I want us to make a small hand-worked bench chopper for model makers: people who cut wood and styrene strip for railways, dolls' houses and ship models. They saw or knife it now, and no two pieces match. It should cut strip up to 3 mm thick with a light push of about 50 N, and 6 mm stock should slide under the raised blade. They need repeat lengths up to 2 inches, within 0.2 mm, with a scale in eighths of an inch. Cuts at 30, 45, 60 and 90 degrees should be right within half a degree without fiddling, and odd angles by eye.

It has to take ordinary single-edge razor blades: 38 to 40 mm long, 19.5 mm high, 0.23 to 0.30 mm thick, with a folded spine 1 mm thick and 6 mm high, a slot in the middle and a notch at each end. The owner changes the blade with one small key, and must be able to renew whatever it lands on. Put away, it should fit a 200 mm square of bench, and stay under 0.8 kg because people carry it to club nights. Some will lean on it, so 150 N down on the handle mustn't bend or crack anything. When you let go of the raised blade it stays up, and it must never fall over backwards and show its edge. Hobby rooms run from 10 to 35 °C.

Figure on 3,000 a year, selling at about $60, so parts and labour should stay near $20. We're a small metal tool shop: we can pay once for a few simple tools, but not for progressive press tools, and two people do all the assembly at a bench with a hand press.

The designer's answer:

**What the brief comes down to**

A 50 N push has to become a few times more at the edge. A 150 N push sets the strength, and its worst case is a strip close to the pivot. The cut must land on the same line each time, and the angles must not depend on the user's setting.

**1. A lever with the blade between pivot and hand**

A straight-down ram needs the full cutting force from the hand. A long shear, as on a paper trimmer, meets the strip at a slant and pushes it sideways. A lever pivoted at the back solves both. The hand presses 126 mm from the pin and the blade's middle is at 33.5 mm, so 50 N gives 50 × 126 / 33.5 = 188 N. At the fence, 18.5 mm from the pin, it gives 340 N.

The lever's tip is 151 mm from the pin and stays inside a 178 mm square base. The hand presses 58 mm in front of the centre and the front feet stand at 81.5 mm, so a cut cannot tip the tool.

**2. The pin stands 13 mm above the cutting surface**

The edge lies 13 mm below the pin's axis and lands flat along its whole length. Because the pin is higher than the edge, the edge also moves 0.6 to 1.8 mm toward the fence while it passes through 3 mm strip. That draws the strip against the fence.

**3. One hollow aluminium casting for the base**

A 10 mm aluminium plate of this footprint weighs 0.86 kg by itself, and bolted-on ears would have to be aligned on every tool. A die casting carries deck, fence, ears, screw bosses, scale and angle lines in one piece, which saves parts and labour.

With 2.5 mm walls it has about 125 cm³: 0.34 kg in A380, but 0.83 kg in zinc, so aluminium it is. One rib runs under the cut and two cross it.

**4. Pivot without free play, and a lever that stays up**

A return spring would throw the open edge upward whenever a hand slips off. Instead, a wave washer presses the 8 mm hub against one ear with 38 N. On two faces at 5 to 6 mm radius and a friction of 0.1, that holds about 43 N·mm. The lever's weight makes about 24 N·mm (0.05 kg × 9.8 × 49 mm).

The 6 mm dowel slips through one ear and the lever and is pressed into the other ear (reamed 5.98). With 150 N on the grip and the strip at the fence, the strip takes 150 × 126 / 18.5 = 1,020 N and the pin pulls up 870 N. The ears keep 3.5 mm of metal above and below the bore: 870 / (4 × 3.5 × 7.9) = 8 MPa of shear.

At 45° a flat under the heel lands on the deck, so the lever cannot fall over. The blade's lowest point is then about 13.7 mm above the deck.

**5. The blade is pushed by its spine, not held by its screw**

The blade lies in the lever's middle plane. A 35 mm ledge behind the spine takes the cutting force. One M2 countersunk screw draws a clamp plate onto the blade, opposite a milled land. Two cast pegs in the end notches hold the blade while the screw is out, so one 1.3 mm hex key does the change. The seat is 40.4 mm long, for blades up to 40.

**6. A loose mat that gives eight places to cut**

A self-healing PVC mat, 99.6 mm square and 2 mm thick, lies flush in a 100.2 mm pocket. The blade lands on its centreline and reaches 34.5 mm in from the fence, so the grooves from four quarter-turns do not meet. Both faces serve.

The pocket's back wall is the fence itself. The mat is pushed against it and backs the finest strip. The blade's heel reaches 4.5 mm behind the fence face, through a 2 mm slot.

**7. Fixed angles instead of a swinging protractor**

A swinging fence must be set by eye, and half a degree is only 0.26 mm at 30 mm radius. Two loose steel guides have their angles cut in: 45/60 and 30/90. Turned over, each offers its other end to the blade. They also serve as length stops. Lines on the deck give odd angles.

Each guide is 2.66 mm thick against a 2 mm fence, so the clamp bears on the guide and not on the fence. A bridge swivels on an M4 thumbscrew, with one toe on the deck and one on the guide. The guide gets about two fifths of the screw's force (11.7 / 28.9 mm). A small spring lifts the bridge when the screw is loosened.

**Making, at 3,000 a year**

- Base, lever, blade clamp and bridges: die-cast A380, painted. Dies are still to be priced; milling the base from a block would turn 3.8 kg into 0.34 kg. Draft is 2.5° on most outer walls and 3° in the cores.
- Milled after casting: yoke gap, fence face, mat pocket, blade seat and hub recess. Both ears are reamed in line in one jig, parallel to the fence.
- Guides: laser-cut DC01, tumbled, black zinc. No press tool is needed, and the guides carry no paint that could rub off.
- Thumbscrews: turned from free-cutting bar, knurled, blackened.
- Clamp springs: coiled stainless wire with closed ends.
- Mat: die-cut from bought laminated sheet.
- Feet: moulded rubber.
- Bought: razor blade, M2 × 8 screw, 6 m6 × 24 dowel, wave washer.

**Assembly**

1. Push four feet into the base.
2. Grease the hub, lay the washer in its recess and push the lever down between the ears. A chamfer on one ear squeezes the washer.
3. Push the pin through by hand, back the far ear and press the pin flush.
4. Lay the mat against the fence. Stand the blade on it, swing it onto its pegs, then fit plate and screw.
5. Lay the guides in place; add springs, bridges and thumbscrews.
6. Check friction and upper stop, and make a test cut.

**Check against the brief**

- 200 mm square, put away: met, 178 mm. A guide set out as a length stop overhangs.
- Under 0.8 kg: met, about 0.5 kg by volume.
- 3 mm strip at 50 N: to be tested; 188 N is available at the blade's middle.
- 6 mm stock under the blade: met, 13.7 mm.
- Lengths to 2 inches: met; the scale runs to 2¾, in eighths.
- Lengths within 0.2 mm: to be tested. There is no free side play, but more than about 2 N sideways at the grip cocks the lever within its fits, by an estimated 0.17 mm at the blade's toe.
- Angles within 0.5°: to be tested. A 0.1 mm error on the 60° edge is about 0.2°, and a cocked blade adds about 0.2°.
- Razor blades and one key: met; the seat takes 40 mm, the plate closes on 0.23 mm with 0.13 mm to spare, and the key is 1.3 mm.
- Renewable cutting surface: met; the mat lies loose, with 0.6 mm of play.
- 150 N on the handle: to be tested. Bending at the grip's root is 150 N × 59 mm / 135 mm³ = 66 MPa; local peaks may reach about 130, against a yield of 160.
- Stays up, cannot fall over: stop met at 45°, where the lever's weight is still in front of the pin, but open for a hard pull; friction to be tested on each tool.
- 10 to 35 °C: met. The largest mat keeps 0.3 mm of play at 35 °C.
- $20: not costed; parts and labour must be priced before release. The one-piece base, laser-cut guides and bought blade, pin and washer serve it.
- Few simple tools, two people, a hand press: only the pin needs the press; four dies, a foot mould and a mat cutter await quotes.

**Weak spots still open**

- Only the mat stops the blade, so leaning on the grip drives the edge deeper than needed. A cast stop close to the pin would scatter enough to keep some blades from cutting through. The depth at 150 N has to be measured; if it passes the mat's 2 mm, an adjustable stop is needed.
- Pulled back hard with the base held down, the heel dents from 80 to 90 N at the grip: 90 × 126 / 5 is about 2.3 kN, which on a flat of some 14 mm² reaches the yield of 160 MPa. The flat must grow, or the buyer must say what pull to allow for.
- The pin's centre is only 1.1 diameters from the top of the ears. The press fit's hoop stress there has yet to be worked out.
- The mat can creep away from the fence and leave a gap of up to about 0.9 mm at the fence. Until the pocket gets something to hold it, it must be pushed home before very fine work.
- The painted deck will show rub marks from the guides.

design.py (build123d, millimetres) builds the pieces and their assembly, and ends with product, the parts list, where each made piece names the folder of its shop programs. Its other words: bodies: what moves as one, the first standing still; joins: how the copies of a body hold; joints: a tree, each at 0 in the pose drawn; after: joints that move first; holds_by: the pair that keeps a setting, or hand, or load; flexible: thin and springy; stops: copies that meet at the end of a range; followers: pushed along until they touch; springs: their two ends; order: each copy with the way it comes from, and how far; show: about six seconds of the product at work; comes_out: pulls right out; yearly: how many are made in a year; spec: the ratings, loads, sizes and flows of such a product; turn: leaves its place by turning.

FILE: design.py
"""Bench chopper for model strip: die-cast base and lever, razor blade, two clamped angle guides."""
from math import atan2, cos, degrees, radians, sin, tan

from build123d import *


# Base; its origin lies on the bench, under the middle of the deck
BASE_W, DECK_W, SKIRT_H, CORNER_R, RIM_R = 178, 162, 25, 3, 0.8
FOOT_D, FOOT_H, FOOT_XY = 14, 3, 81.5
DECK_Z = FOOT_H + SKIRT_H
SKIRT_SLOPE = degrees(atan2((BASE_W - DECK_W) / 2, SKIRT_H))
RELIEF_L, RELIEF_H = 108, 4
DRAFT, CORE_DRAFT, POCKET_DRAFT, MARK_DRAFT = 2.5, 3, 5, 10
WALL, ROOT_R = 2.5, 0.8
RIB_T, RIB_Z, CROSS_RIB_Y = 1.8, 12, 35  # ribs under the cut and across it
SOCKET_D, SOCKET_DEPTH, SOCKET_WALL = 5, 12, 2  # for the foot's stem
STEM_D, STEM_L, BARB_H, BARB_R, BARB_PITCH = 5.5, 8, 0.2, 0.6, 2.5  # the stem and its two rings are squeezed in the socket
FENCE_Y, FENCE_W, FENCE_H, SMALL_R = -49.5, 7.5, 2, 0.5
FENCE_SLOT_W, FENCE_SLOT_DEPTH = 2, 1  # the blade's heel passes through the fence
TICK_PITCH, TICKS, TICK_W, TICK_LONG, TICK_SHORT, MARK_DEPTH = 25.4 / 8, 22, 0.6, 3, 1.8, 0.4
RAY_ANGLES, RAY_X0, RAY_X1, RAY_Y1, RAY_W = (10, 20, 30, 40, 45, 50, 60), 54, 71.5, 69, 0.8
MAT_W, MAT_T, MAT_PLAY, MAT_R = 99.6, 2, 0.6, 1.2  # the play takes up the die's 0.2 and the PVC's growth in a warm room
POCKET_W, POCKET_STOCK = MAT_W + MAT_PLAY, 0.5  # fence face and pocket walls are cast proud and milled square
POCKET_Y, MAT_Y = FENCE_Y + POCKET_W / 2, FENCE_Y + MAT_W / 2  # the mat butts against the fence, so that it backs the finest strip
YOKE_W, YOKE_L, YOKE_H, YOKE_R, YOKE_EDGE_R, YOKE_ROOT_R = 25, 18, 19.5, 5, 1.5, 1.5
EAR_CORE_X, EAR_CORE_W, EAR_CORE_L, EAR_CORE_H = 8, 4, 12, 9  # the pockets leave as much metal under the pin as stands over it
CLAMP_X, CLAMP_Y, BOSS_D, BOSS_H = 57, -56.5, 8, 2.3
BOSS_Z = 22  # lower end of the screw bosses

# Pivot
PIN_D, PIN_L, PIN_LEAD, PIN_Y, PIN_Z = 6, 24, 1.2, -68, 41  # hardened dowel, ISO 8734 m6
NEAR_BORE, LEVER_BORE, FAR_BORE = 6.02, 6.03, 5.98  # reamed; the pin slips through near ear and lever, and is pressed into the far ear
EAR_MOUTH_D = 6.8
EAR_X = YOKE_W / 2 - (PIN_Z - DECK_Z) * tan(radians(DRAFT))
# The hub's faces are bare and greased; a wave washer presses the lever on the near ear, and the friction keeps the lever up
WASHER_OD, WASHER_ID, WASHER_T, WASHER_WAVES, WASHER_FREE, WASHER_FITTED, WASHER_NEWTONS = 12.5, 8.2, 0.2, 3, 1.15, 0.8, 38
SIDE_PLAY, LEAD_IN = 0.05, 0.8  # a chamfer on the far ear squeezes the washer as the lever goes in
SPOT_D, SPOT_DEPTH = 12.7, WASHER_FITTED - SIDE_PLAY  # a recess in the far flank centres the washer

# Lever; it lies flat, with its origin on the pin and x toward the grip; its outline is (x, y, corner radius)
LEVER_W, LEVER_EDGE_R = 8, 1.2
HEEL_X, SOLE_Y, HEEL_R, NOSE_X, TIP_X, GRIP_Y = -13.5, -6.5, 1.5, 55.5, 151, 7.5
CHIN_Y, CHIN_X0, CHIN_X1 = -8.5, 6, 8.5  # between the ears the sole drops, to wall the washer's recess
LEVER_OUTLINE = [(HEEL_X, SOLE_Y, HEEL_R), (-CHIN_X1, SOLE_Y, 2), (-CHIN_X0, CHIN_Y, 3), (CHIN_X0, CHIN_Y, 3), (CHIN_X1, SOLE_Y, 2),
                 (NOSE_X, SOLE_Y, 1.5), (NOSE_X, 3.5, 3), (67, GRIP_Y, 32), (TIP_X, GRIP_Y, 6), (TIP_X, 17.5, 6), (141.5, 24, 22), (HEEL_X, 12.3, 18)]
RECESS_X, RECESS_RIM, RECESS_DEPTH, RECESS_DRAFT, RECESS_CORNER_R, RECESS_R, RECESS_LIP_R = 58, 2.3, 2.7, 8, 1.5, 0.8, 0.8
GAP, GAP_END_Y = LEVER_W + SIDE_PLAY, PIN_Y + YOKE_L / 2  # milled between the ears
OPENING = 45  # a flat under the heel then lies on the deck; with the base held down it bears 50 N at the grip

# Standard single-edge razor blade, heavy grade
BLADE_L, BLADE_H, BLADE_T, BEVEL_H, SPINE_T, SPINE_H = 39, 19.5, 0.3, 1.2, 1, 6
BLADE_X, BLADE_HOLE_Z, BLADE_SLOT_W, BLADE_SLOT_L, NOTCH_W, NOTCH_L = 33.5, 9.5, 2.2, 5, 3, 3
EDGE_Y = DECK_Z - PIN_Z
LEDGE_Y, SCREW_Y = EDGE_Y + BLADE_H, EDGE_Y + BLADE_HOLE_Z
SEAT_Z, CUT_X = -BLADE_T / 2, -SIDE_PLAY / 2  # the edge comes down on the scale's zero
SEAT_L, SEAT_R, LAND_L, LAND_H, LEDGE_L, SPINE_RELIEF, PLATE_PLAY = 40.4, 0.7, 31, 6, 35, 0.7, 0.25
PEG_X, PEG_W, PEG_H, PLATE_RELIEF = 17.2, 2.6, 2, 1.2  # the blade hangs on two pegs by its notches while it is changed
LAND_STOCK, LEDGE_STOCK, LEDGE_DEPTH = 0.3, 0.6, 0.5  # land and ledge are cast proud and milled with the bore
PLATE_H, PLATE_T = 12, LEVER_W / 2 - SEAT_Z - BLADE_T  # the clamp ends just above the sole
SCREW_D, SCREW_PITCH, SCREW_L, SCREW_HEAD_D, SCREW_HOLE, SINK_D = 2, 0.4, 8, 4.48, 2.6, 4.5  # ISO 10642 M2

# Guides; the origin is the left end of the edge that lies on the fence
GUIDE_L, GUIDE_W, GUIDE_T, GUIDE_RIM, GUIDE_R = 78, 30, 2.66, 7, 0.8
MITRE_ANGLES, MITRE_BAR, MITRE_X = (60, 45), (30.5, 39.5), -81.5
SQUARE_ANGLES, SQUARE_BAR, SQUARE_X = (90, 30), (13.5, 23), 3

# Clamps; the bridge's origin lies on the deck under its screw, its outline is (y, z, corner radius)
BRIDGE_W, BRIDGE_EDGE_R, BRIDGE_H, ARCH_Z = 5.5, 1.6, 11.8, 6
BRIDGE_OUTLINE = [(-14.8, 0, 2), (-9.5, 0, 2.5), (-6.5, ARCH_Z, 4), (9, ARCH_Z, 14), (15.5, GUIDE_T, 4),
                  (20, GUIDE_T, 2), (20, 7.8, 3), (10, BRIDGE_H, 35), (-12.5, BRIDGE_H, 11)]
HUB_D, HUB_Z0, HUB_Z1, HUB_HOLE, HUB_BLEND = 8.5, 5.3, 12, 4.3, 1
NEAR_SWIVEL, FAR_SWIVEL = -43, 55
KNOB_D, KNOB_H, KNOB_CHAMFER, KNURL_TEETH, KNURL_DEPTH, KNURL_TWIST = 9, 6, 0.3, 24, 0.2, 40
THREAD_D, THREAD_PITCH, THREAD_L, THREAD_RUN_OUT, TIP_CHAMFER = 4, 0.7, 16, 2, 0.5  # M4
SPRING_OD, SPRING_WIRE, SPRING_COILS, SPRING_FREE, SPRING_L = 5.2, 0.4, 3, 7, HUB_Z0 - BOSS_H
CLAMPS = [(-CLAMP_X, CLAMP_Y), (CLAMP_X, CLAMP_Y)]
FEET = [(x, y) for x in (-FOOT_XY, FOOT_XY) for y in (-FOOT_XY, FOOT_XY)]

FROM_MIN_Y, FROM_MAX_Y = (Align.CENTER, Align.MIN), (Align.CENTER, Align.MAX)


def outline(corners):
    """A face from (u, v, corner radius)."""
    with BuildSketch() as face:
        with BuildLine():
            FilletPolyline([c[:2] for c in corners], radius=[c[2] for c in corners], close=True)
        make_face()
    return face.sketch


def drafted(sketch, height, angle):
    """Prisms on a level sketch that narrow upward, or widen if the angle is negative."""
    prisms = []
    for face in sketch.faces():
        with BuildPart() as prism:
            extrude(face, amount=height, dir=(0, 0, 1))
            draft(prism.faces().filter_by(Plane.XY, reverse=True), Plane.XY.offset(face.center().Z), angle)
        prisms += prism.solids()
    return Part(prisms)


def parted_body(corners, width, edge_r):
    """A casting parted on z = 0, with draft and rounded edges toward both flanks."""
    with BuildPart() as body:
        add(drafted(outline(corners), width / 2, DRAFT))
        fillet(body.faces().sort_by(Axis.Z)[-1].edges(), edge_r)
        mirror(about=Plane.XY)
    return body.part


def skirt(height):
    with BuildPart() as body:
        with BuildSketch(Plane.XY.offset(FOOT_H)):
            Rectangle(BASE_W, BASE_W)
        extrude(amount=height, taper=SKIRT_SLOPE)
        fillet([e for e in body.edges() if e.bounding_box().size.Z > 1], CORNER_R)
    return body.part


def underside():
    """The hollow under the deck: corner posts, mat floor, screw bosses and ribs stand in it."""
    ceiling, inner, post_r = DECK_Z - WALL, BASE_W - 2 * WALL / cos(radians(SKIRT_SLOPE)), SOCKET_D / 2 + SOCKET_WALL
    with BuildSketch(Plane.XY.offset(FOOT_H)) as posts:
        with GridLocations(2 * (FOOT_XY + post_r), 2 * (FOOT_XY + post_r), 2, 2):
            RectangleRounded(4 * post_r, 4 * post_r, post_r)
    with BuildSketch(Plane.XY.offset(ceiling - MAT_T)) as floor:
        with Locations((0, POCKET_Y)):
            RectangleRounded(POCKET_W + WALL, POCKET_W + WALL, WALL)
    with BuildSketch(Plane.XY.offset(BOSS_Z)) as bosses:
        with Locations(CLAMPS):
            Circle(BOSS_D / 2)
    with BuildSketch(Plane.XY.offset(RIB_Z)) as ribs:
        Rectangle(RIB_T, BASE_W)
        with GridLocations(0, 2 * CROSS_RIB_Y, 1, 2):
            Rectangle(BASE_W, RIB_T)
    with BuildPart() as room:
        with BuildSketch(Plane.XY.offset(FOOT_H)):
            Rectangle(inner, inner)
        extrude(amount=ceiling - FOOT_H, taper=SKIRT_SLOPE)
        for feature in (posts, floor, bosses, ribs):
            add(drafted(feature.sketch, SKIRT_H, -CORE_DRAFT), mode=Mode.SUBTRACT)
        fillet(room.edges().filter_by_position(Axis.Z, FOOT_H + 1, DECK_Z), ROOT_R)
    return room.part


def ear_cores():
    """Pockets that thin the ears from below."""
    with BuildPart() as cores:
        with BuildSketch(Plane.XY.offset(DECK_Z - WALL)):
            with Locations((-EAR_CORE_X, PIN_Y), (EAR_CORE_X, PIN_Y)):
                SlotOverall(EAR_CORE_L, EAR_CORE_W, rotation=90)
        extrude(amount=EAR_CORE_H, taper=CORE_DRAFT)
        fillet(cores.edges().group_by(Axis.Z)[-1], ROOT_R)
    return cores.part


def base_casting():
    """The base with its yoke still in one block, and stock on the fence and round the mat."""
    with BuildPart() as yoke:
        with BuildSketch(Plane.XY.offset(DECK_Z)):
            with Locations((0, PIN_Y)):
                Rectangle(YOKE_W, YOKE_L)
        extrude(amount=YOKE_H, taper=DRAFT)
        fillet(yoke.edges().filter_by(Axis.X).group_by(Axis.Z)[-1], YOKE_R)
        flanks = yoke.faces().sort_by(Axis.X)
        fillet((flanks[0].edges() + flanks[-1].edges()).filter_by(lambda e: e.center().Z > DECK_Z + 1), YOKE_EDGE_R)
    with BuildPart() as fence:
        with BuildSketch(Plane.XY.offset(DECK_Z - MAT_T)):
            with Locations((0, FENCE_Y - FENCE_W)):
                Rectangle(BASE_W, FENCE_W + POCKET_STOCK, align=FROM_MIN_Y)
        extrude(amount=MAT_T + FENCE_H, taper=DRAFT)
        add(skirt(SKIRT_H + FENCE_H), mode=Mode.INTERSECT)
        fillet(fence.edges().group_by(Axis.Z)[-1].sort_by(Axis.Y)[:-1], RIM_R)
    with BuildSketch(Plane.XY.offset(DECK_Z - MAT_T)) as floor:
        with Locations((0, POCKET_Y)):
            RectangleRounded(POCKET_W - 2 * POCKET_STOCK, POCKET_W - 2 * POCKET_STOCK, MAT_R)
    with BuildPart() as pocket:
        add(drafted(floor.sketch, MAT_T + FENCE_H, -DRAFT))
        fillet(pocket.edges().group_by(Axis.Z)[0], SMALL_R)
    with BuildPart() as base:
        add(skirt(SKIRT_H))
        fillet(base.edges().group_by(Axis.Z)[-1], RIM_R)
        add(yoke.part)
        fillet(base.faces().filter_by(Plane.XY).sort_by(Axis.Z)[1].inner_wires().edges(), YOKE_ROOT_R)
        add(fence.part)
        with BuildSketch(Plane.XY.offset(DECK_Z)):
            with Locations(CLAMPS):
                Circle(BOSS_D / 2)
        extrude(amount=BOSS_H, taper=DRAFT)
        # The back of the fence and the bosses blend into the deck
        roots = base.edges().filter_by_position(Axis.Z, DECK_Z - 0.01, DECK_Z + 0.01).filter_by(lambda e: e.length > BOSS_D)
        fillet(roots.filter_by_position(Axis.Y, CLAMP_Y - BOSS_D / 2 - 0.1, FENCE_Y - FENCE_W + 0.2), SMALL_R)
        # Hollow underside, cored ears and foot sockets
        add(underside(), mode=Mode.SUBTRACT)
        add(ear_cores(), mode=Mode.SUBTRACT)
        with BuildSketch(Plane.XY.offset(FOOT_H)):
            with Locations(FEET):
                Circle(SOCKET_D / 2)
        extrude(amount=SOCKET_DEPTH, taper=CORE_DRAFT, mode=Mode.SUBTRACT)
        # The skirt is relieved between the corners
        for side in (Plane.XZ, Plane.YZ):
            with BuildSketch(side):
                with Locations((0, FOOT_H - 0.5)):
                    SlotOverall(RELIEF_L, 2 * (RELIEF_H + 0.5))
            extrude(amount=BASE_W, both=True, mode=Mode.SUBTRACT)
        # Mat pocket and the blade's slot in the fence
        add(pocket.part, mode=Mode.SUBTRACT)
        with BuildSketch(Plane.XY.offset(DECK_Z - FENCE_SLOT_DEPTH), mode=Mode.PRIVATE) as slot:
            with Locations((0, FENCE_Y)):
                SlotOverall(2 * FENCE_W - 1, FENCE_SLOT_W, rotation=90)
        add(drafted(slot.sketch, FENCE_SLOT_DEPTH + FENCE_H, -CORE_DRAFT), mode=Mode.SUBTRACT)
        # Inch scale, read outward from the blade
        with BuildSketch(Plane.XY.offset(DECK_Z + FENCE_H - MARK_DEPTH), mode=Mode.PRIVATE) as ticks:
            for n in range(1, TICKS + 1):
                with Locations((-n * TICK_PITCH, FENCE_Y), (n * TICK_PITCH, FENCE_Y)):
                    Rectangle(TICK_W, 2 * (TICK_SHORT if n % 2 else TICK_LONG))
        # Protractor rays, from where the blade meets the fence
        with BuildSketch(Plane.XY.offset(DECK_Z - MARK_DEPTH), mode=Mode.PRIVATE) as rays:
            for angle in RAY_ANGLES:
                way = Vector(cos(radians(angle)), sin(radians(angle)))
                start, end = RAY_X0 / way.X, min(RAY_X1 / way.X, (RAY_Y1 - FENCE_Y) / way.Y)
                with Locations(Vector(0, FENCE_Y) + way * (start + end) / 2):
                    Rectangle(end - start, RAY_W, rotation=angle)
            mirror(about=Plane.YZ)
        add([drafted(marks.sketch, MARK_DEPTH, -MARK_DRAFT) for marks in (ticks, rays)], mode=Mode.SUBTRACT)
    return base.part


def make_base():
    with BuildPart() as base:
        add(base_casting())
        # Mat pocket and fence face
        with BuildSketch(Plane.XY.offset(DECK_Z - MAT_T)):
            with Locations((0, POCKET_Y)):
                RectangleRounded(POCKET_W, POCKET_W, MAT_R)
        extrude(amount=MAT_T, mode=Mode.SUBTRACT)
        with BuildSketch(Plane.XY.offset(DECK_Z)):
            with Locations((0, FENCE_Y)):
                Rectangle(BASE_W, FENCE_W, align=FROM_MIN_Y)
        extrude(amount=FENCE_H, mode=Mode.SUBTRACT)
        # Gap between the ears, lead-in and pin bores
        with BuildSketch(Plane.XY.offset(DECK_Z)):
            with Locations((0, GAP_END_Y + GAP / 2)):
                SlotOverall(2 * YOKE_L, GAP, rotation=90, align=(Align.MAX, Align.CENTER))
        extrude(amount=YOKE_H, mode=Mode.SUBTRACT)
        with BuildSketch(Plane.XZ.offset(-PIN_Y)):
            with Locations((GAP / 2, DECK_Z + YOKE_H)):
                RegularPolygon(LEAD_IN, 4)
        extrude(amount=YOKE_L / 2, both=True, mode=Mode.SUBTRACT)
        with Locations(Plane((-EAR_X, PIN_Y, PIN_Z), z_dir=(-1, 0, 0))):
            Hole(FAR_BORE / 2, YOKE_W)
            CounterSinkHole(NEAR_BORE / 2, EAR_MOUTH_D / 2, EAR_X, counter_sink_angle=90)
        with Locations([(x, y, DECK_Z + BOSS_H) for x, y in CLAMPS]):
            Hole(THREAD_D / 2, DECK_Z + BOSS_H - BOSS_Z)
    return base.part


def lever_blank():
    """The lever's outer shape, with the grip recessed on both flanks and the stop's flat under the heel."""
    with BuildPart() as recess:
        with BuildSketch(Plane.XY.offset(-LEVER_W / 2)) as mouth:
            add(outline(LEVER_OUTLINE))
            offset(amount=-RECESS_RIM)
            with Locations((RECESS_X, 0)):
                Rectangle(TIP_X, TIP_X, align=(Align.MIN, Align.CENTER), mode=Mode.INTERSECT)
            fillet(mouth.vertices().group_by(Axis.X)[0], RECESS_CORNER_R)
        extrude(amount=RECESS_DEPTH, taper=RECESS_DRAFT)
        fillet(recess.faces().sort_by(Axis.Z)[-1].edges(), RECESS_R)
        mirror(about=Plane.XY)
    with BuildPart() as lever:
        add(parted_body(LEVER_OUTLINE, LEVER_W, LEVER_EDGE_R))
        add(recess.part, mode=Mode.SUBTRACT)
        flanks = lever.faces().filter_by(Plane.XY).sort_by(Axis.Z)
        fillet(flanks[0].inner_wires().edges() + flanks[-1].inner_wires().edges(), RECESS_LIP_R)
        up = Vector(sin(radians(OPENING)), cos(radians(OPENING)))
        split(bisect_by=Plane(up * (DECK_Z - PIN_Z), z_dir=up))
    return lever.part


def blade_pocket():
    """Room for blade and clamp, open to the sole."""
    with BuildSketch(Plane.XY.offset(SEAT_Z - SPINE_RELIEF)) as floor:
        with Locations((BLADE_X, LEDGE_Y + LEDGE_DEPTH)):
            RectangleRounded(SEAT_L, BLADE_H, SEAT_R, align=FROM_MAX_Y)
    with BuildPart() as pocket:
        add(drafted(floor.sketch, LEVER_W, -POCKET_DRAFT))
        fillet(pocket.edges().group_by(Axis.Z)[0], SMALL_R)
    return pocket.part


def lever_casting():
    """The lever as cast: the blade's land, the ledge that backs its spine and the pegs for its notches stand in the pocket."""
    with BuildPart() as pads:
        with BuildSketch(Plane.XY.offset(SEAT_Z - SPINE_RELIEF)):
            with Locations((BLADE_X, SOLE_Y)):
                Rectangle(LAND_L, 2 * LAND_H)
        extrude(amount=SPINE_RELIEF + LAND_STOCK)
        with BuildSketch(Plane.XY.offset(SEAT_Z - SPINE_RELIEF)):
            with Locations((BLADE_X, LEDGE_Y - LEDGE_STOCK)):
                Rectangle(LEDGE_L, LAND_H, align=FROM_MIN_Y)
        extrude(amount=LEVER_W, taper=POCKET_DRAFT)
        with BuildSketch(Plane.XY.offset(SEAT_Z - SPINE_RELIEF)):
            with Locations((BLADE_X, SCREW_Y)), PolarLocations(PEG_X, 2):
                SlotOverall(2 * PEG_W, PEG_W, align=(Align.MIN, Align.CENTER))
        extrude(amount=PEG_H, taper=POCKET_DRAFT)
        add(blank := lever_blank(), mode=Mode.INTERSECT)
    with BuildPart() as lever:
        add(blank)
        add(blade_pocket(), mode=Mode.SUBTRACT)
        add(pads.part)
    return lever.part


def make_lever():
    with BuildPart() as lever:
        add(lever_casting())
        for depth, length, width in ((0, LAND_L, BLADE_H), (LEDGE_DEPTH, LEDGE_L, 2 * LEDGE_STOCK)):
            with BuildSketch(Plane.XY.offset(SEAT_Z - depth)):
                with Locations((BLADE_X, LEDGE_Y)):
                    Rectangle(length + 1, width, align=FROM_MAX_Y)
            extrude(amount=LEVER_W, mode=Mode.SUBTRACT)
        with Locations((0, 0, LEVER_W / 2)):
            CounterBoreHole(LEVER_BORE / 2, SPOT_D / 2, SPOT_DEPTH)
        with Locations((BLADE_X, SCREW_Y)):
            Hole(SCREW_D / 2)
    return lever.part


def make_blade_clamp():
    """Lies flush in the far flank and bears opposite the land, clear of spine and pegs; the origin is the screw's hole in the outer face."""
    with BuildPart() as clamp:
        with BuildSketch(Plane.XY.offset(-PLATE_T), mode=Mode.PRIVATE) as face:
            with Locations((0, LEDGE_Y - PLATE_PLAY - PLATE_T * tan(radians(POCKET_DRAFT)) - SCREW_Y)):
                RectangleRounded(SEAT_L - 2 * PLATE_PLAY, PLATE_H, 2 * SEAT_R, align=FROM_MAX_Y)
        add(drafted(face.sketch, PLATE_T, -POCKET_DRAFT))
        split(bisect_by=Plane.XY.offset(PLATE_RELIEF - PLATE_T))
        with BuildSketch(Plane.XY.offset(-PLATE_T), mode=Mode.PRIVATE) as jaw:
            add(face.sketch_local)
            Rectangle(LAND_L, LAND_H, mode=Mode.INTERSECT)
        add(drafted(jaw.sketch, PLATE_RELIEF, -POCKET_DRAFT))
        CounterSinkHole(SCREW_HOLE / 2, SINK_D / 2, counter_sink_angle=90)
    return clamp.part


def make_blade():
    """The origin is the middle of the edge."""
    with BuildPart() as blade:
        with BuildSketch(Plane.XZ):
            half, top = BLADE_T / 2, BLADE_H - SPINE_T
            Polygon((0, 0), (half, BEVEL_H), (half, top), (-half, top), (-half, BEVEL_H), align=None)
            with Locations((0, BLADE_H)):
                SlotOverall(SPINE_H, SPINE_T, rotation=90, align=(Align.MAX, Align.CENTER))
        extrude(amount=BLADE_L / 2, both=True)
        with BuildSketch(Plane.YZ):
            with Locations((0, BLADE_HOLE_Z)):
                SlotOverall(BLADE_SLOT_L, BLADE_SLOT_W)
                with GridLocations(BLADE_L, 0, 2, 1):
                    SlotOverall(2 * NOTCH_L, NOTCH_W)
        extrude(amount=SPINE_T, both=True, mode=Mode.SUBTRACT)
    return blade.part


def guide(angles, bar):
    left, right = (GUIDE_W / tan(radians(a)) for a in angles)
    with BuildSketch() as plate:
        Polygon((0, 0), (GUIDE_L, 0), (GUIDE_L - right, GUIDE_W), (left, GUIDE_W), align=None)
    with BuildSketch() as windows:
        add(plate.sketch)
        offset(amount=-GUIDE_RIM)
        with Locations((bar[0], 0)):
            Rectangle(bar[1] - bar[0], GUIDE_W, align=Align.MIN, mode=Mode.SUBTRACT)
    with BuildPart() as body:
        with BuildSketch() as blank:
            add(plate.sketch)
            add(windows.sketch, mode=Mode.SUBTRACT)
            fillet(blank.vertices(), GUIDE_R)
        extrude(amount=GUIDE_T)
    return body.part


def make_mitre_guide():
    return guide(MITRE_ANGLES, MITRE_BAR)


def make_square_guide():
    return guide(SQUARE_ANGLES, SQUARE_BAR)

def bridge_casting():
    """The short arm stands on the deck, the long one on the guide."""
    with BuildPart() as bridge:
        add(Plane.YZ * parted_body(BRIDGE_OUTLINE, BRIDGE_W, BRIDGE_EDGE_R))
        with BuildSketch(Plane.XY.offset(HUB_Z0)):
            Circle(HUB_D / 2)
        extrude(amount=HUB_Z1 - HUB_Z0)
        fillet(bridge.edges(Select.NEW).filter_by(GeomType.CIRCLE, reverse=True).filter_by(GeomType.LINE, reverse=True), HUB_BLEND)
    return bridge.part


def make_clamp_bridge():
    with BuildPart() as bridge:
        add(bridge_casting())
        Hole(HUB_HOLE / 2)
    return bridge.part


def make_thumbscrew():
    """M4, with a diamond-knurled head; the origin lies under the head."""
    with BuildSketch() as teeth:
        Polygon([Vector(KNOB_D / 2 - KNURL_DEPTH * (n % 2), 0).rotate(Axis.Z, 180 * n / KNURL_TEETH) for n in range(2 * KNURL_TEETH)], align=None)
    with BuildPart() as screw:
        with BuildSketch():
            Circle(KNOB_D / 2)
        extrude(amount=KNOB_H)
        chamfer(screw.edges().filter_by(GeomType.CIRCLE), KNOB_CHAMFER)
        for twist in (KNURL_TWIST, -KNURL_TWIST):
            add(Solid.extrude_linear_with_rotation(teeth.face(), (0, 0, 0), (0, 0, KNOB_H), twist), mode=Mode.INTERSECT)
        with BuildSketch():
            Circle(THREAD_D / 2)
        extrude(amount=-THREAD_L)
        chamfer(screw.edges().sort_by(Axis.Z)[0], TIP_CHAMFER)
    return screw.part


def make_clamp_spring():
    with BuildPart() as spring:
        with BuildSketch():
            Circle(SPRING_OD / 2)
            Circle(SPRING_OD / 2 - SPRING_WIRE, mode=Mode.SUBTRACT)
        extrude(amount=SPRING_L)
    return spring.part


def make_mat():
    with BuildPart() as mat:
        with BuildSketch():
            RectangleRounded(MAT_W, MAT_W, MAT_R)
        extrude(amount=MAT_T)
    return mat.part


def make_foot():
    with BuildPart() as foot:
        with BuildSketch():
            Circle(FOOT_D / 2)
        extrude(amount=FOOT_H)
        fillet(foot.edges().sort_by(Axis.Z)[0], FOOT_H / 2)
        with BuildSketch(Plane.XY.offset(FOOT_H)):
            Circle(STEM_D / 2)
        extrude(amount=STEM_L, taper=CORE_DRAFT)
        fillet(foot.edges().sort_by(Axis.Z)[-1], 1)
        with BuildSketch(Plane.XZ):
            for rise in (BARB_PITCH, 2 * BARB_PITCH):
                with Locations((STEM_D / 2 - rise * tan(radians(CORE_DRAFT)) + BARB_H - BARB_R, FOOT_H + rise)):
                    Circle(BARB_R)
        revolve()
    return foot.part


def make_pivot_pin():
    """The origin is the end that leads."""
    with BuildPart() as pin:
        with BuildSketch(Plane.XZ):
            Polygon((0, 0), (PIN_D / 2 - PIN_LEAD * tan(radians(15)), 0), (PIN_D / 2, PIN_LEAD), (PIN_D / 2, PIN_L), (0, PIN_L), align=None)
        revolve()
        fillet(pin.edges().sort_by(Axis.Z)[-1], 0.08 * PIN_D)
    return pin.part


def make_wave_washer():
    """Drawn unloaded, so its upper crests stand in the ear by as much as it is squeezed; the lower ones lie on z = 0."""
    rise = (WASHER_FREE - WASHER_T) / 2
    rims = [Edge.make_spline([Vector(d / 2, 0, rise + rise * cos(radians(WASHER_WAVES * a))).rotate(Axis.Z, a) for a in range(0, 360, 10)], periodic=True)
            for d in (WASHER_ID, WASHER_OD)]
    with BuildPart() as washer:
        extrude(Face.make_surface_from_curves(*rims), amount=WASHER_T, dir=(0, 0, 1))
    return washer.part


def make_blade_screw():
    head_h = (SCREW_HEAD_D - SCREW_D) / 2
    with BuildPart() as screw:
        with BuildSketch(Plane.XZ):
            Polygon((0, 0), (0, -SCREW_L), (0.4 * SCREW_D, -SCREW_L), (SCREW_D / 2, 0.1 * SCREW_D - SCREW_L),
                    (SCREW_D / 2, -head_h), (SCREW_HEAD_D / 2, 0), align=None)
        revolve()
        with BuildSketch():
            RegularPolygon(1.3 / 2, 6, major_radius=False)
        extrude(amount=-0.9, mode=Mode.SUBTRACT)
    return screw.part


if __name__ == "__main__":
    foot, bridge, thumbscrew, spring = make_foot(), make_clamp_bridge(), make_thumbscrew(), make_clamp_spring()
    hub = Location((CUT_X, PIN_Y, PIN_Z)) * Plane.YZ.location
    flank = hub * Location((BLADE_X, SCREW_Y, LEVER_W / 2))
    assembly = Compound(children=[
        Location((0, 0, 0)) * make_base(),  # Base-1
        *[Location((x, y, 0)) * foot for x, y in FEET],  # Foot
        Location((0, MAT_Y, DECK_Z - MAT_T)) * make_mat(),  # Mat-1
        hub * make_lever(),  # Lever-1
        flank * make_blade_clamp(),  # Blade clamp-1
        Location((CUT_X, PIN_Y + BLADE_X, DECK_Z)) * make_blade(),  # Blade-1
        flank * make_blade_screw(),  # Blade screw-1
        Location((PIN_L / 2, PIN_Y, PIN_Z), (0, -90, 0)) * make_pivot_pin(),  # Pivot pin-1
        hub * Location((0, 0, LEVER_W / 2 - SPOT_DEPTH), -90) * make_wave_washer(),  # Wave washer-1
        Location((MITRE_X, FENCE_Y, DECK_Z)) * make_mitre_guide(),  # Mitre guide-1
        Location((SQUARE_X, FENCE_Y, DECK_Z)) * make_square_guide(),  # Square guide-1
        Location((-CLAMP_X, CLAMP_Y, DECK_Z), (0, 0, NEAR_SWIVEL)) * bridge,  # Clamp bridge-1
        Location((CLAMP_X, CLAMP_Y, DECK_Z), (0, 0, FAR_SWIVEL)) * bridge,  # Clamp bridge-2
        *[Location((x, y, DECK_Z + BOSS_H)) * spring for x, y in CLAMPS],  # Clamp spring
        *[Location((x, y, DECK_Z + HUB_Z1)) * thumbscrew for x, y in CLAMPS],  # Thumbscrew
    ])

LOOSEN, UNSCREW = 2160, 3600  # after six turns the spring is free, and the short arm clears fence and guide
BLADE_TILT = 20  # the blade is stood on the mat and swung up onto its pegs
MITRE_TIP_X = MITRE_X + GUIDE_L - GUIDE_R * (1 / tan(radians(MITRE_ANGLES[1] / 2)) - 1)
SIDES = [(1, "near", "mitre", -CLAMP_X, CUT_X - MITRE_TIP_X - BLADE_T / 2), (2, "far", "square", CLAMP_X, SQUARE_X - CUT_X - BLADE_T / 2)]

product = {
    "name": "Bench chopper for model strip",
    "yearly": 3000,
    "pieces": {
        "Base": {"folder": "base", "material": "aluminium A380", "finish": "black paint"},
        "Lever": {"folder": "lever", "material": "aluminium A380", "finish": "black paint"},
        "Blade clamp": {"folder": "blade_clamp", "material": "aluminium A380", "finish": "black paint"},
        "Clamp bridge": {"folder": "clamp_bridge", "material": "aluminium A380", "finish": "black paint"},
        # The guides slide on the deck and under the clamps' toes, so they are zinc-plated, with a black passivate
        "Mitre guide": {"folder": "mitre_guide", "material": "steel DC01", "finish": "black zinc"},
        "Square guide": {"folder": "square_guide", "material": "steel DC01", "finish": "black zinc"},
        "Thumbscrew": {"folder": "thumbscrew", "material": "free-cutting steel 11SMnPb30", "finish": "blackened steel",
                       "threads": [{"male": True, "d": THREAD_D, "pitch": THREAD_PITCH, "from": [0, 0, -THREAD_RUN_OUT], "to": [0, 0, -THREAD_L]}]},
        "Clamp spring": {"folder": "clamp_spring", "material": "stainless steel 304", "finish": "stainless steel"},
        "Mat": {"folder": "mat", "material": "PVC", "finish": "#2f8079 plastic"},
        "Foot": {"folder": "foot", "material": "rubber", "finish": "black rubber"},
        "Blade": {"bought": "single-edge razor blade 39 x 19.5 x 0.3, hardened and honed", "material": "tool steel O1", "finish": "bright steel", "grams": 2.5},
        "Blade screw": {"bought": "ISO10642 M2x8", "finish": "zinc steel"},
        "Pivot pin": {"bought": "hardened dowel pin 6 m6 x 24, steel, ISO 8734", "material": "hardened steel, 60 HRC", "finish": "ground steel", "grams": 5.3},
        "Wave washer": {"bought": f"wave spring washer {WASHER_ID} x {WASHER_OD} x {WASHER_T}, free height {WASHER_FREE}, {WASHER_NEWTONS} N",
                        "material": "spring steel", "finish": "bright steel", "grams": 0.11, "flexible": True},
    },
    "bodies": {"frame": ["Base-1"], "lever": ["Lever-1", "Blade-1", "Blade clamp-1", "Blade screw-1", "Wave washer-1"],
               "mitre guide": ["Mitre guide-1"], "square guide": ["Square guide-1"],
               "near bridge": ["Clamp bridge-1"], "far bridge": ["Clamp bridge-2"],
               "near screw": ["Thumbscrew-1"], "far screw": ["Thumbscrew-2"]},
    "joins": [["Pivot pin-1", "Base-1", "press"], ["Mat-1", "Base-1", "rests"], *[[f"Foot-{n}", "Base-1", "press"] for n in (1, 2, 3, 4)]],
    "joints": [
        {"name": "chop", "type": "hinge", "on": "frame", "moves": "lever", "at": [0, PIN_Y, PIN_Z], "axis": [1, 0, 0],
         "range": [0, OPENING], "holds_by": ["Wave washer-1", "Base-1"]},
        *[joint for n, side, name, x, inward in SIDES for joint in (
            {"name": f"{side} screw", "type": "screw", "on": "frame", "moves": f"{side} screw", "at": [x, CLAMP_Y, DECK_Z], "axis": [0, 0, 1],
             "pitch": THREAD_PITCH, "range": [0, UNSCREW], "comes_out": True},
            # Once the screw is out, the bridge and its spring lift right off
            {"name": f"{side} bridge", "type": "turn-slide", "on": "frame", "moves": f"{side} bridge", "at": [x, CLAMP_Y, DECK_Z], "axis": [0, 0, 1],
             "range": {"slide": [0, SPRING_FREE - SPRING_L], "turn": [-180, 180]}, "after": {f"{side} screw": LOOSEN},
             "holds_by": [f"Thumbscrew-{n}", f"Clamp bridge-{n}"]},
            # A guide only lies against the fence: unclamped, it also lifts off, turns over and passes under the raised blade
            {"name": f"{name} guide", "type": "slide", "on": "frame", "moves": f"{name} guide", "at": [x, FENCE_Y, DECK_Z], "axis": [x / CLAMP_X, 0, 0],
             "range": [-inward, GUIDE_L], "comes_out": True, "after": {f"{side} screw": LOOSEN},
             "holds_by": [f"Clamp bridge-{n}", f"{name.capitalize()} guide-1"]})],
    ],
    "stops": [{"joint": "chop", "at": 0, "between": ["Blade-1", "Mat-1"]}, {"joint": "chop", "at": OPENING, "between": ["Lever-1", "Base-1"]},
              *[{"joint": f"{side} screw", "at": 0, "between": [f"Thumbscrew-{n}", f"Clamp bridge-{n}"]} for n, side, *_ in SIDES],
              *[{"joint": f"{name} guide", "at": -inward, "between": [f"{name.capitalize()} guide-1", "Blade-1"]} for _, _, name, _, inward in SIDES]],
    "followers": [{"joint": f"{side} bridge.slide", "between": [f"Clamp bridge-{n}", f"Thumbscrew-{n}"], "toward": 1} for n, side, *_ in SIDES],
    "springs": [{"copy": f"Clamp spring-{n}", "from": ["frame", [x, CLAMP_Y, DECK_Z + BOSS_H]], "to": [f"{side} bridge", [x, CLAMP_Y, DECK_Z + HUB_Z0]]}
                for n, side, _, x, _ in SIDES],
    "order": [
        {"put": ["Base-1"]},
        {"put": ["Foot-1", "Foot-2", "Foot-3", "Foot-4"], "from": [0, 0, -1], "travel": 15},
        {"group": "arm", "steps": [{"put": ["Lever-1"]}, {"put": ["Wave washer-1"], "from": [1, 0, 0], "travel": 15}]},
        {"put": ["@arm"], "from": [0, 0, 1], "travel": 40},
        {"put": ["Pivot pin-1"], "from": [-1, 0, 0], "travel": 30},
        {"put": ["Mat-1"], "path": [[0, 0, 2 * MAT_T], [0, BASE_W, 0]]},
        {"put": ["Blade-1"], "turn": {"at": [CUT_X, FENCE_Y, DECK_Z], "axis": [0, 1, 0], "angle": BLADE_TILT},
         "from": [sin(radians(BLADE_TILT)), 0, cos(radians(BLADE_TILT))], "travel": 45},
        *[{"put": [copy], "from": [1, 0, 0], "travel": 15} for copy in ("Blade clamp-1", "Blade screw-1")],
        {"put": ["Mitre guide-1"], "from": [-1, 0, 0], "travel": 85},
        {"put": ["Square guide-1"], "from": [1, 0, 0], "travel": 85},
        *[{"put": [f"{piece}-1", f"{piece}-2"], "from": [0, 0, 1], "travel": 25} for piece in ("Clamp spring", "Clamp bridge", "Thumbscrew")],
    ],
    "show": [{"move": {"chop": 35}, "seconds": 1}, {"move": {"near screw": 360}, "seconds": 0.8}, {"move": {"mitre guide": 15}, "seconds": 0.8},
             {"move": {"near screw": 0}, "seconds": 0.8}, {"move": {"chop": 0}, "seconds": 0.8}, {"move": {"chop": 25}, "seconds": 0.8},
             {"move": {"chop": 0}, "seconds": 0.8}],
    "spec": {"size": [BASE_W, BASE_W, None], "loads": [{"joint": "chop", "newtons": 150}]},
}
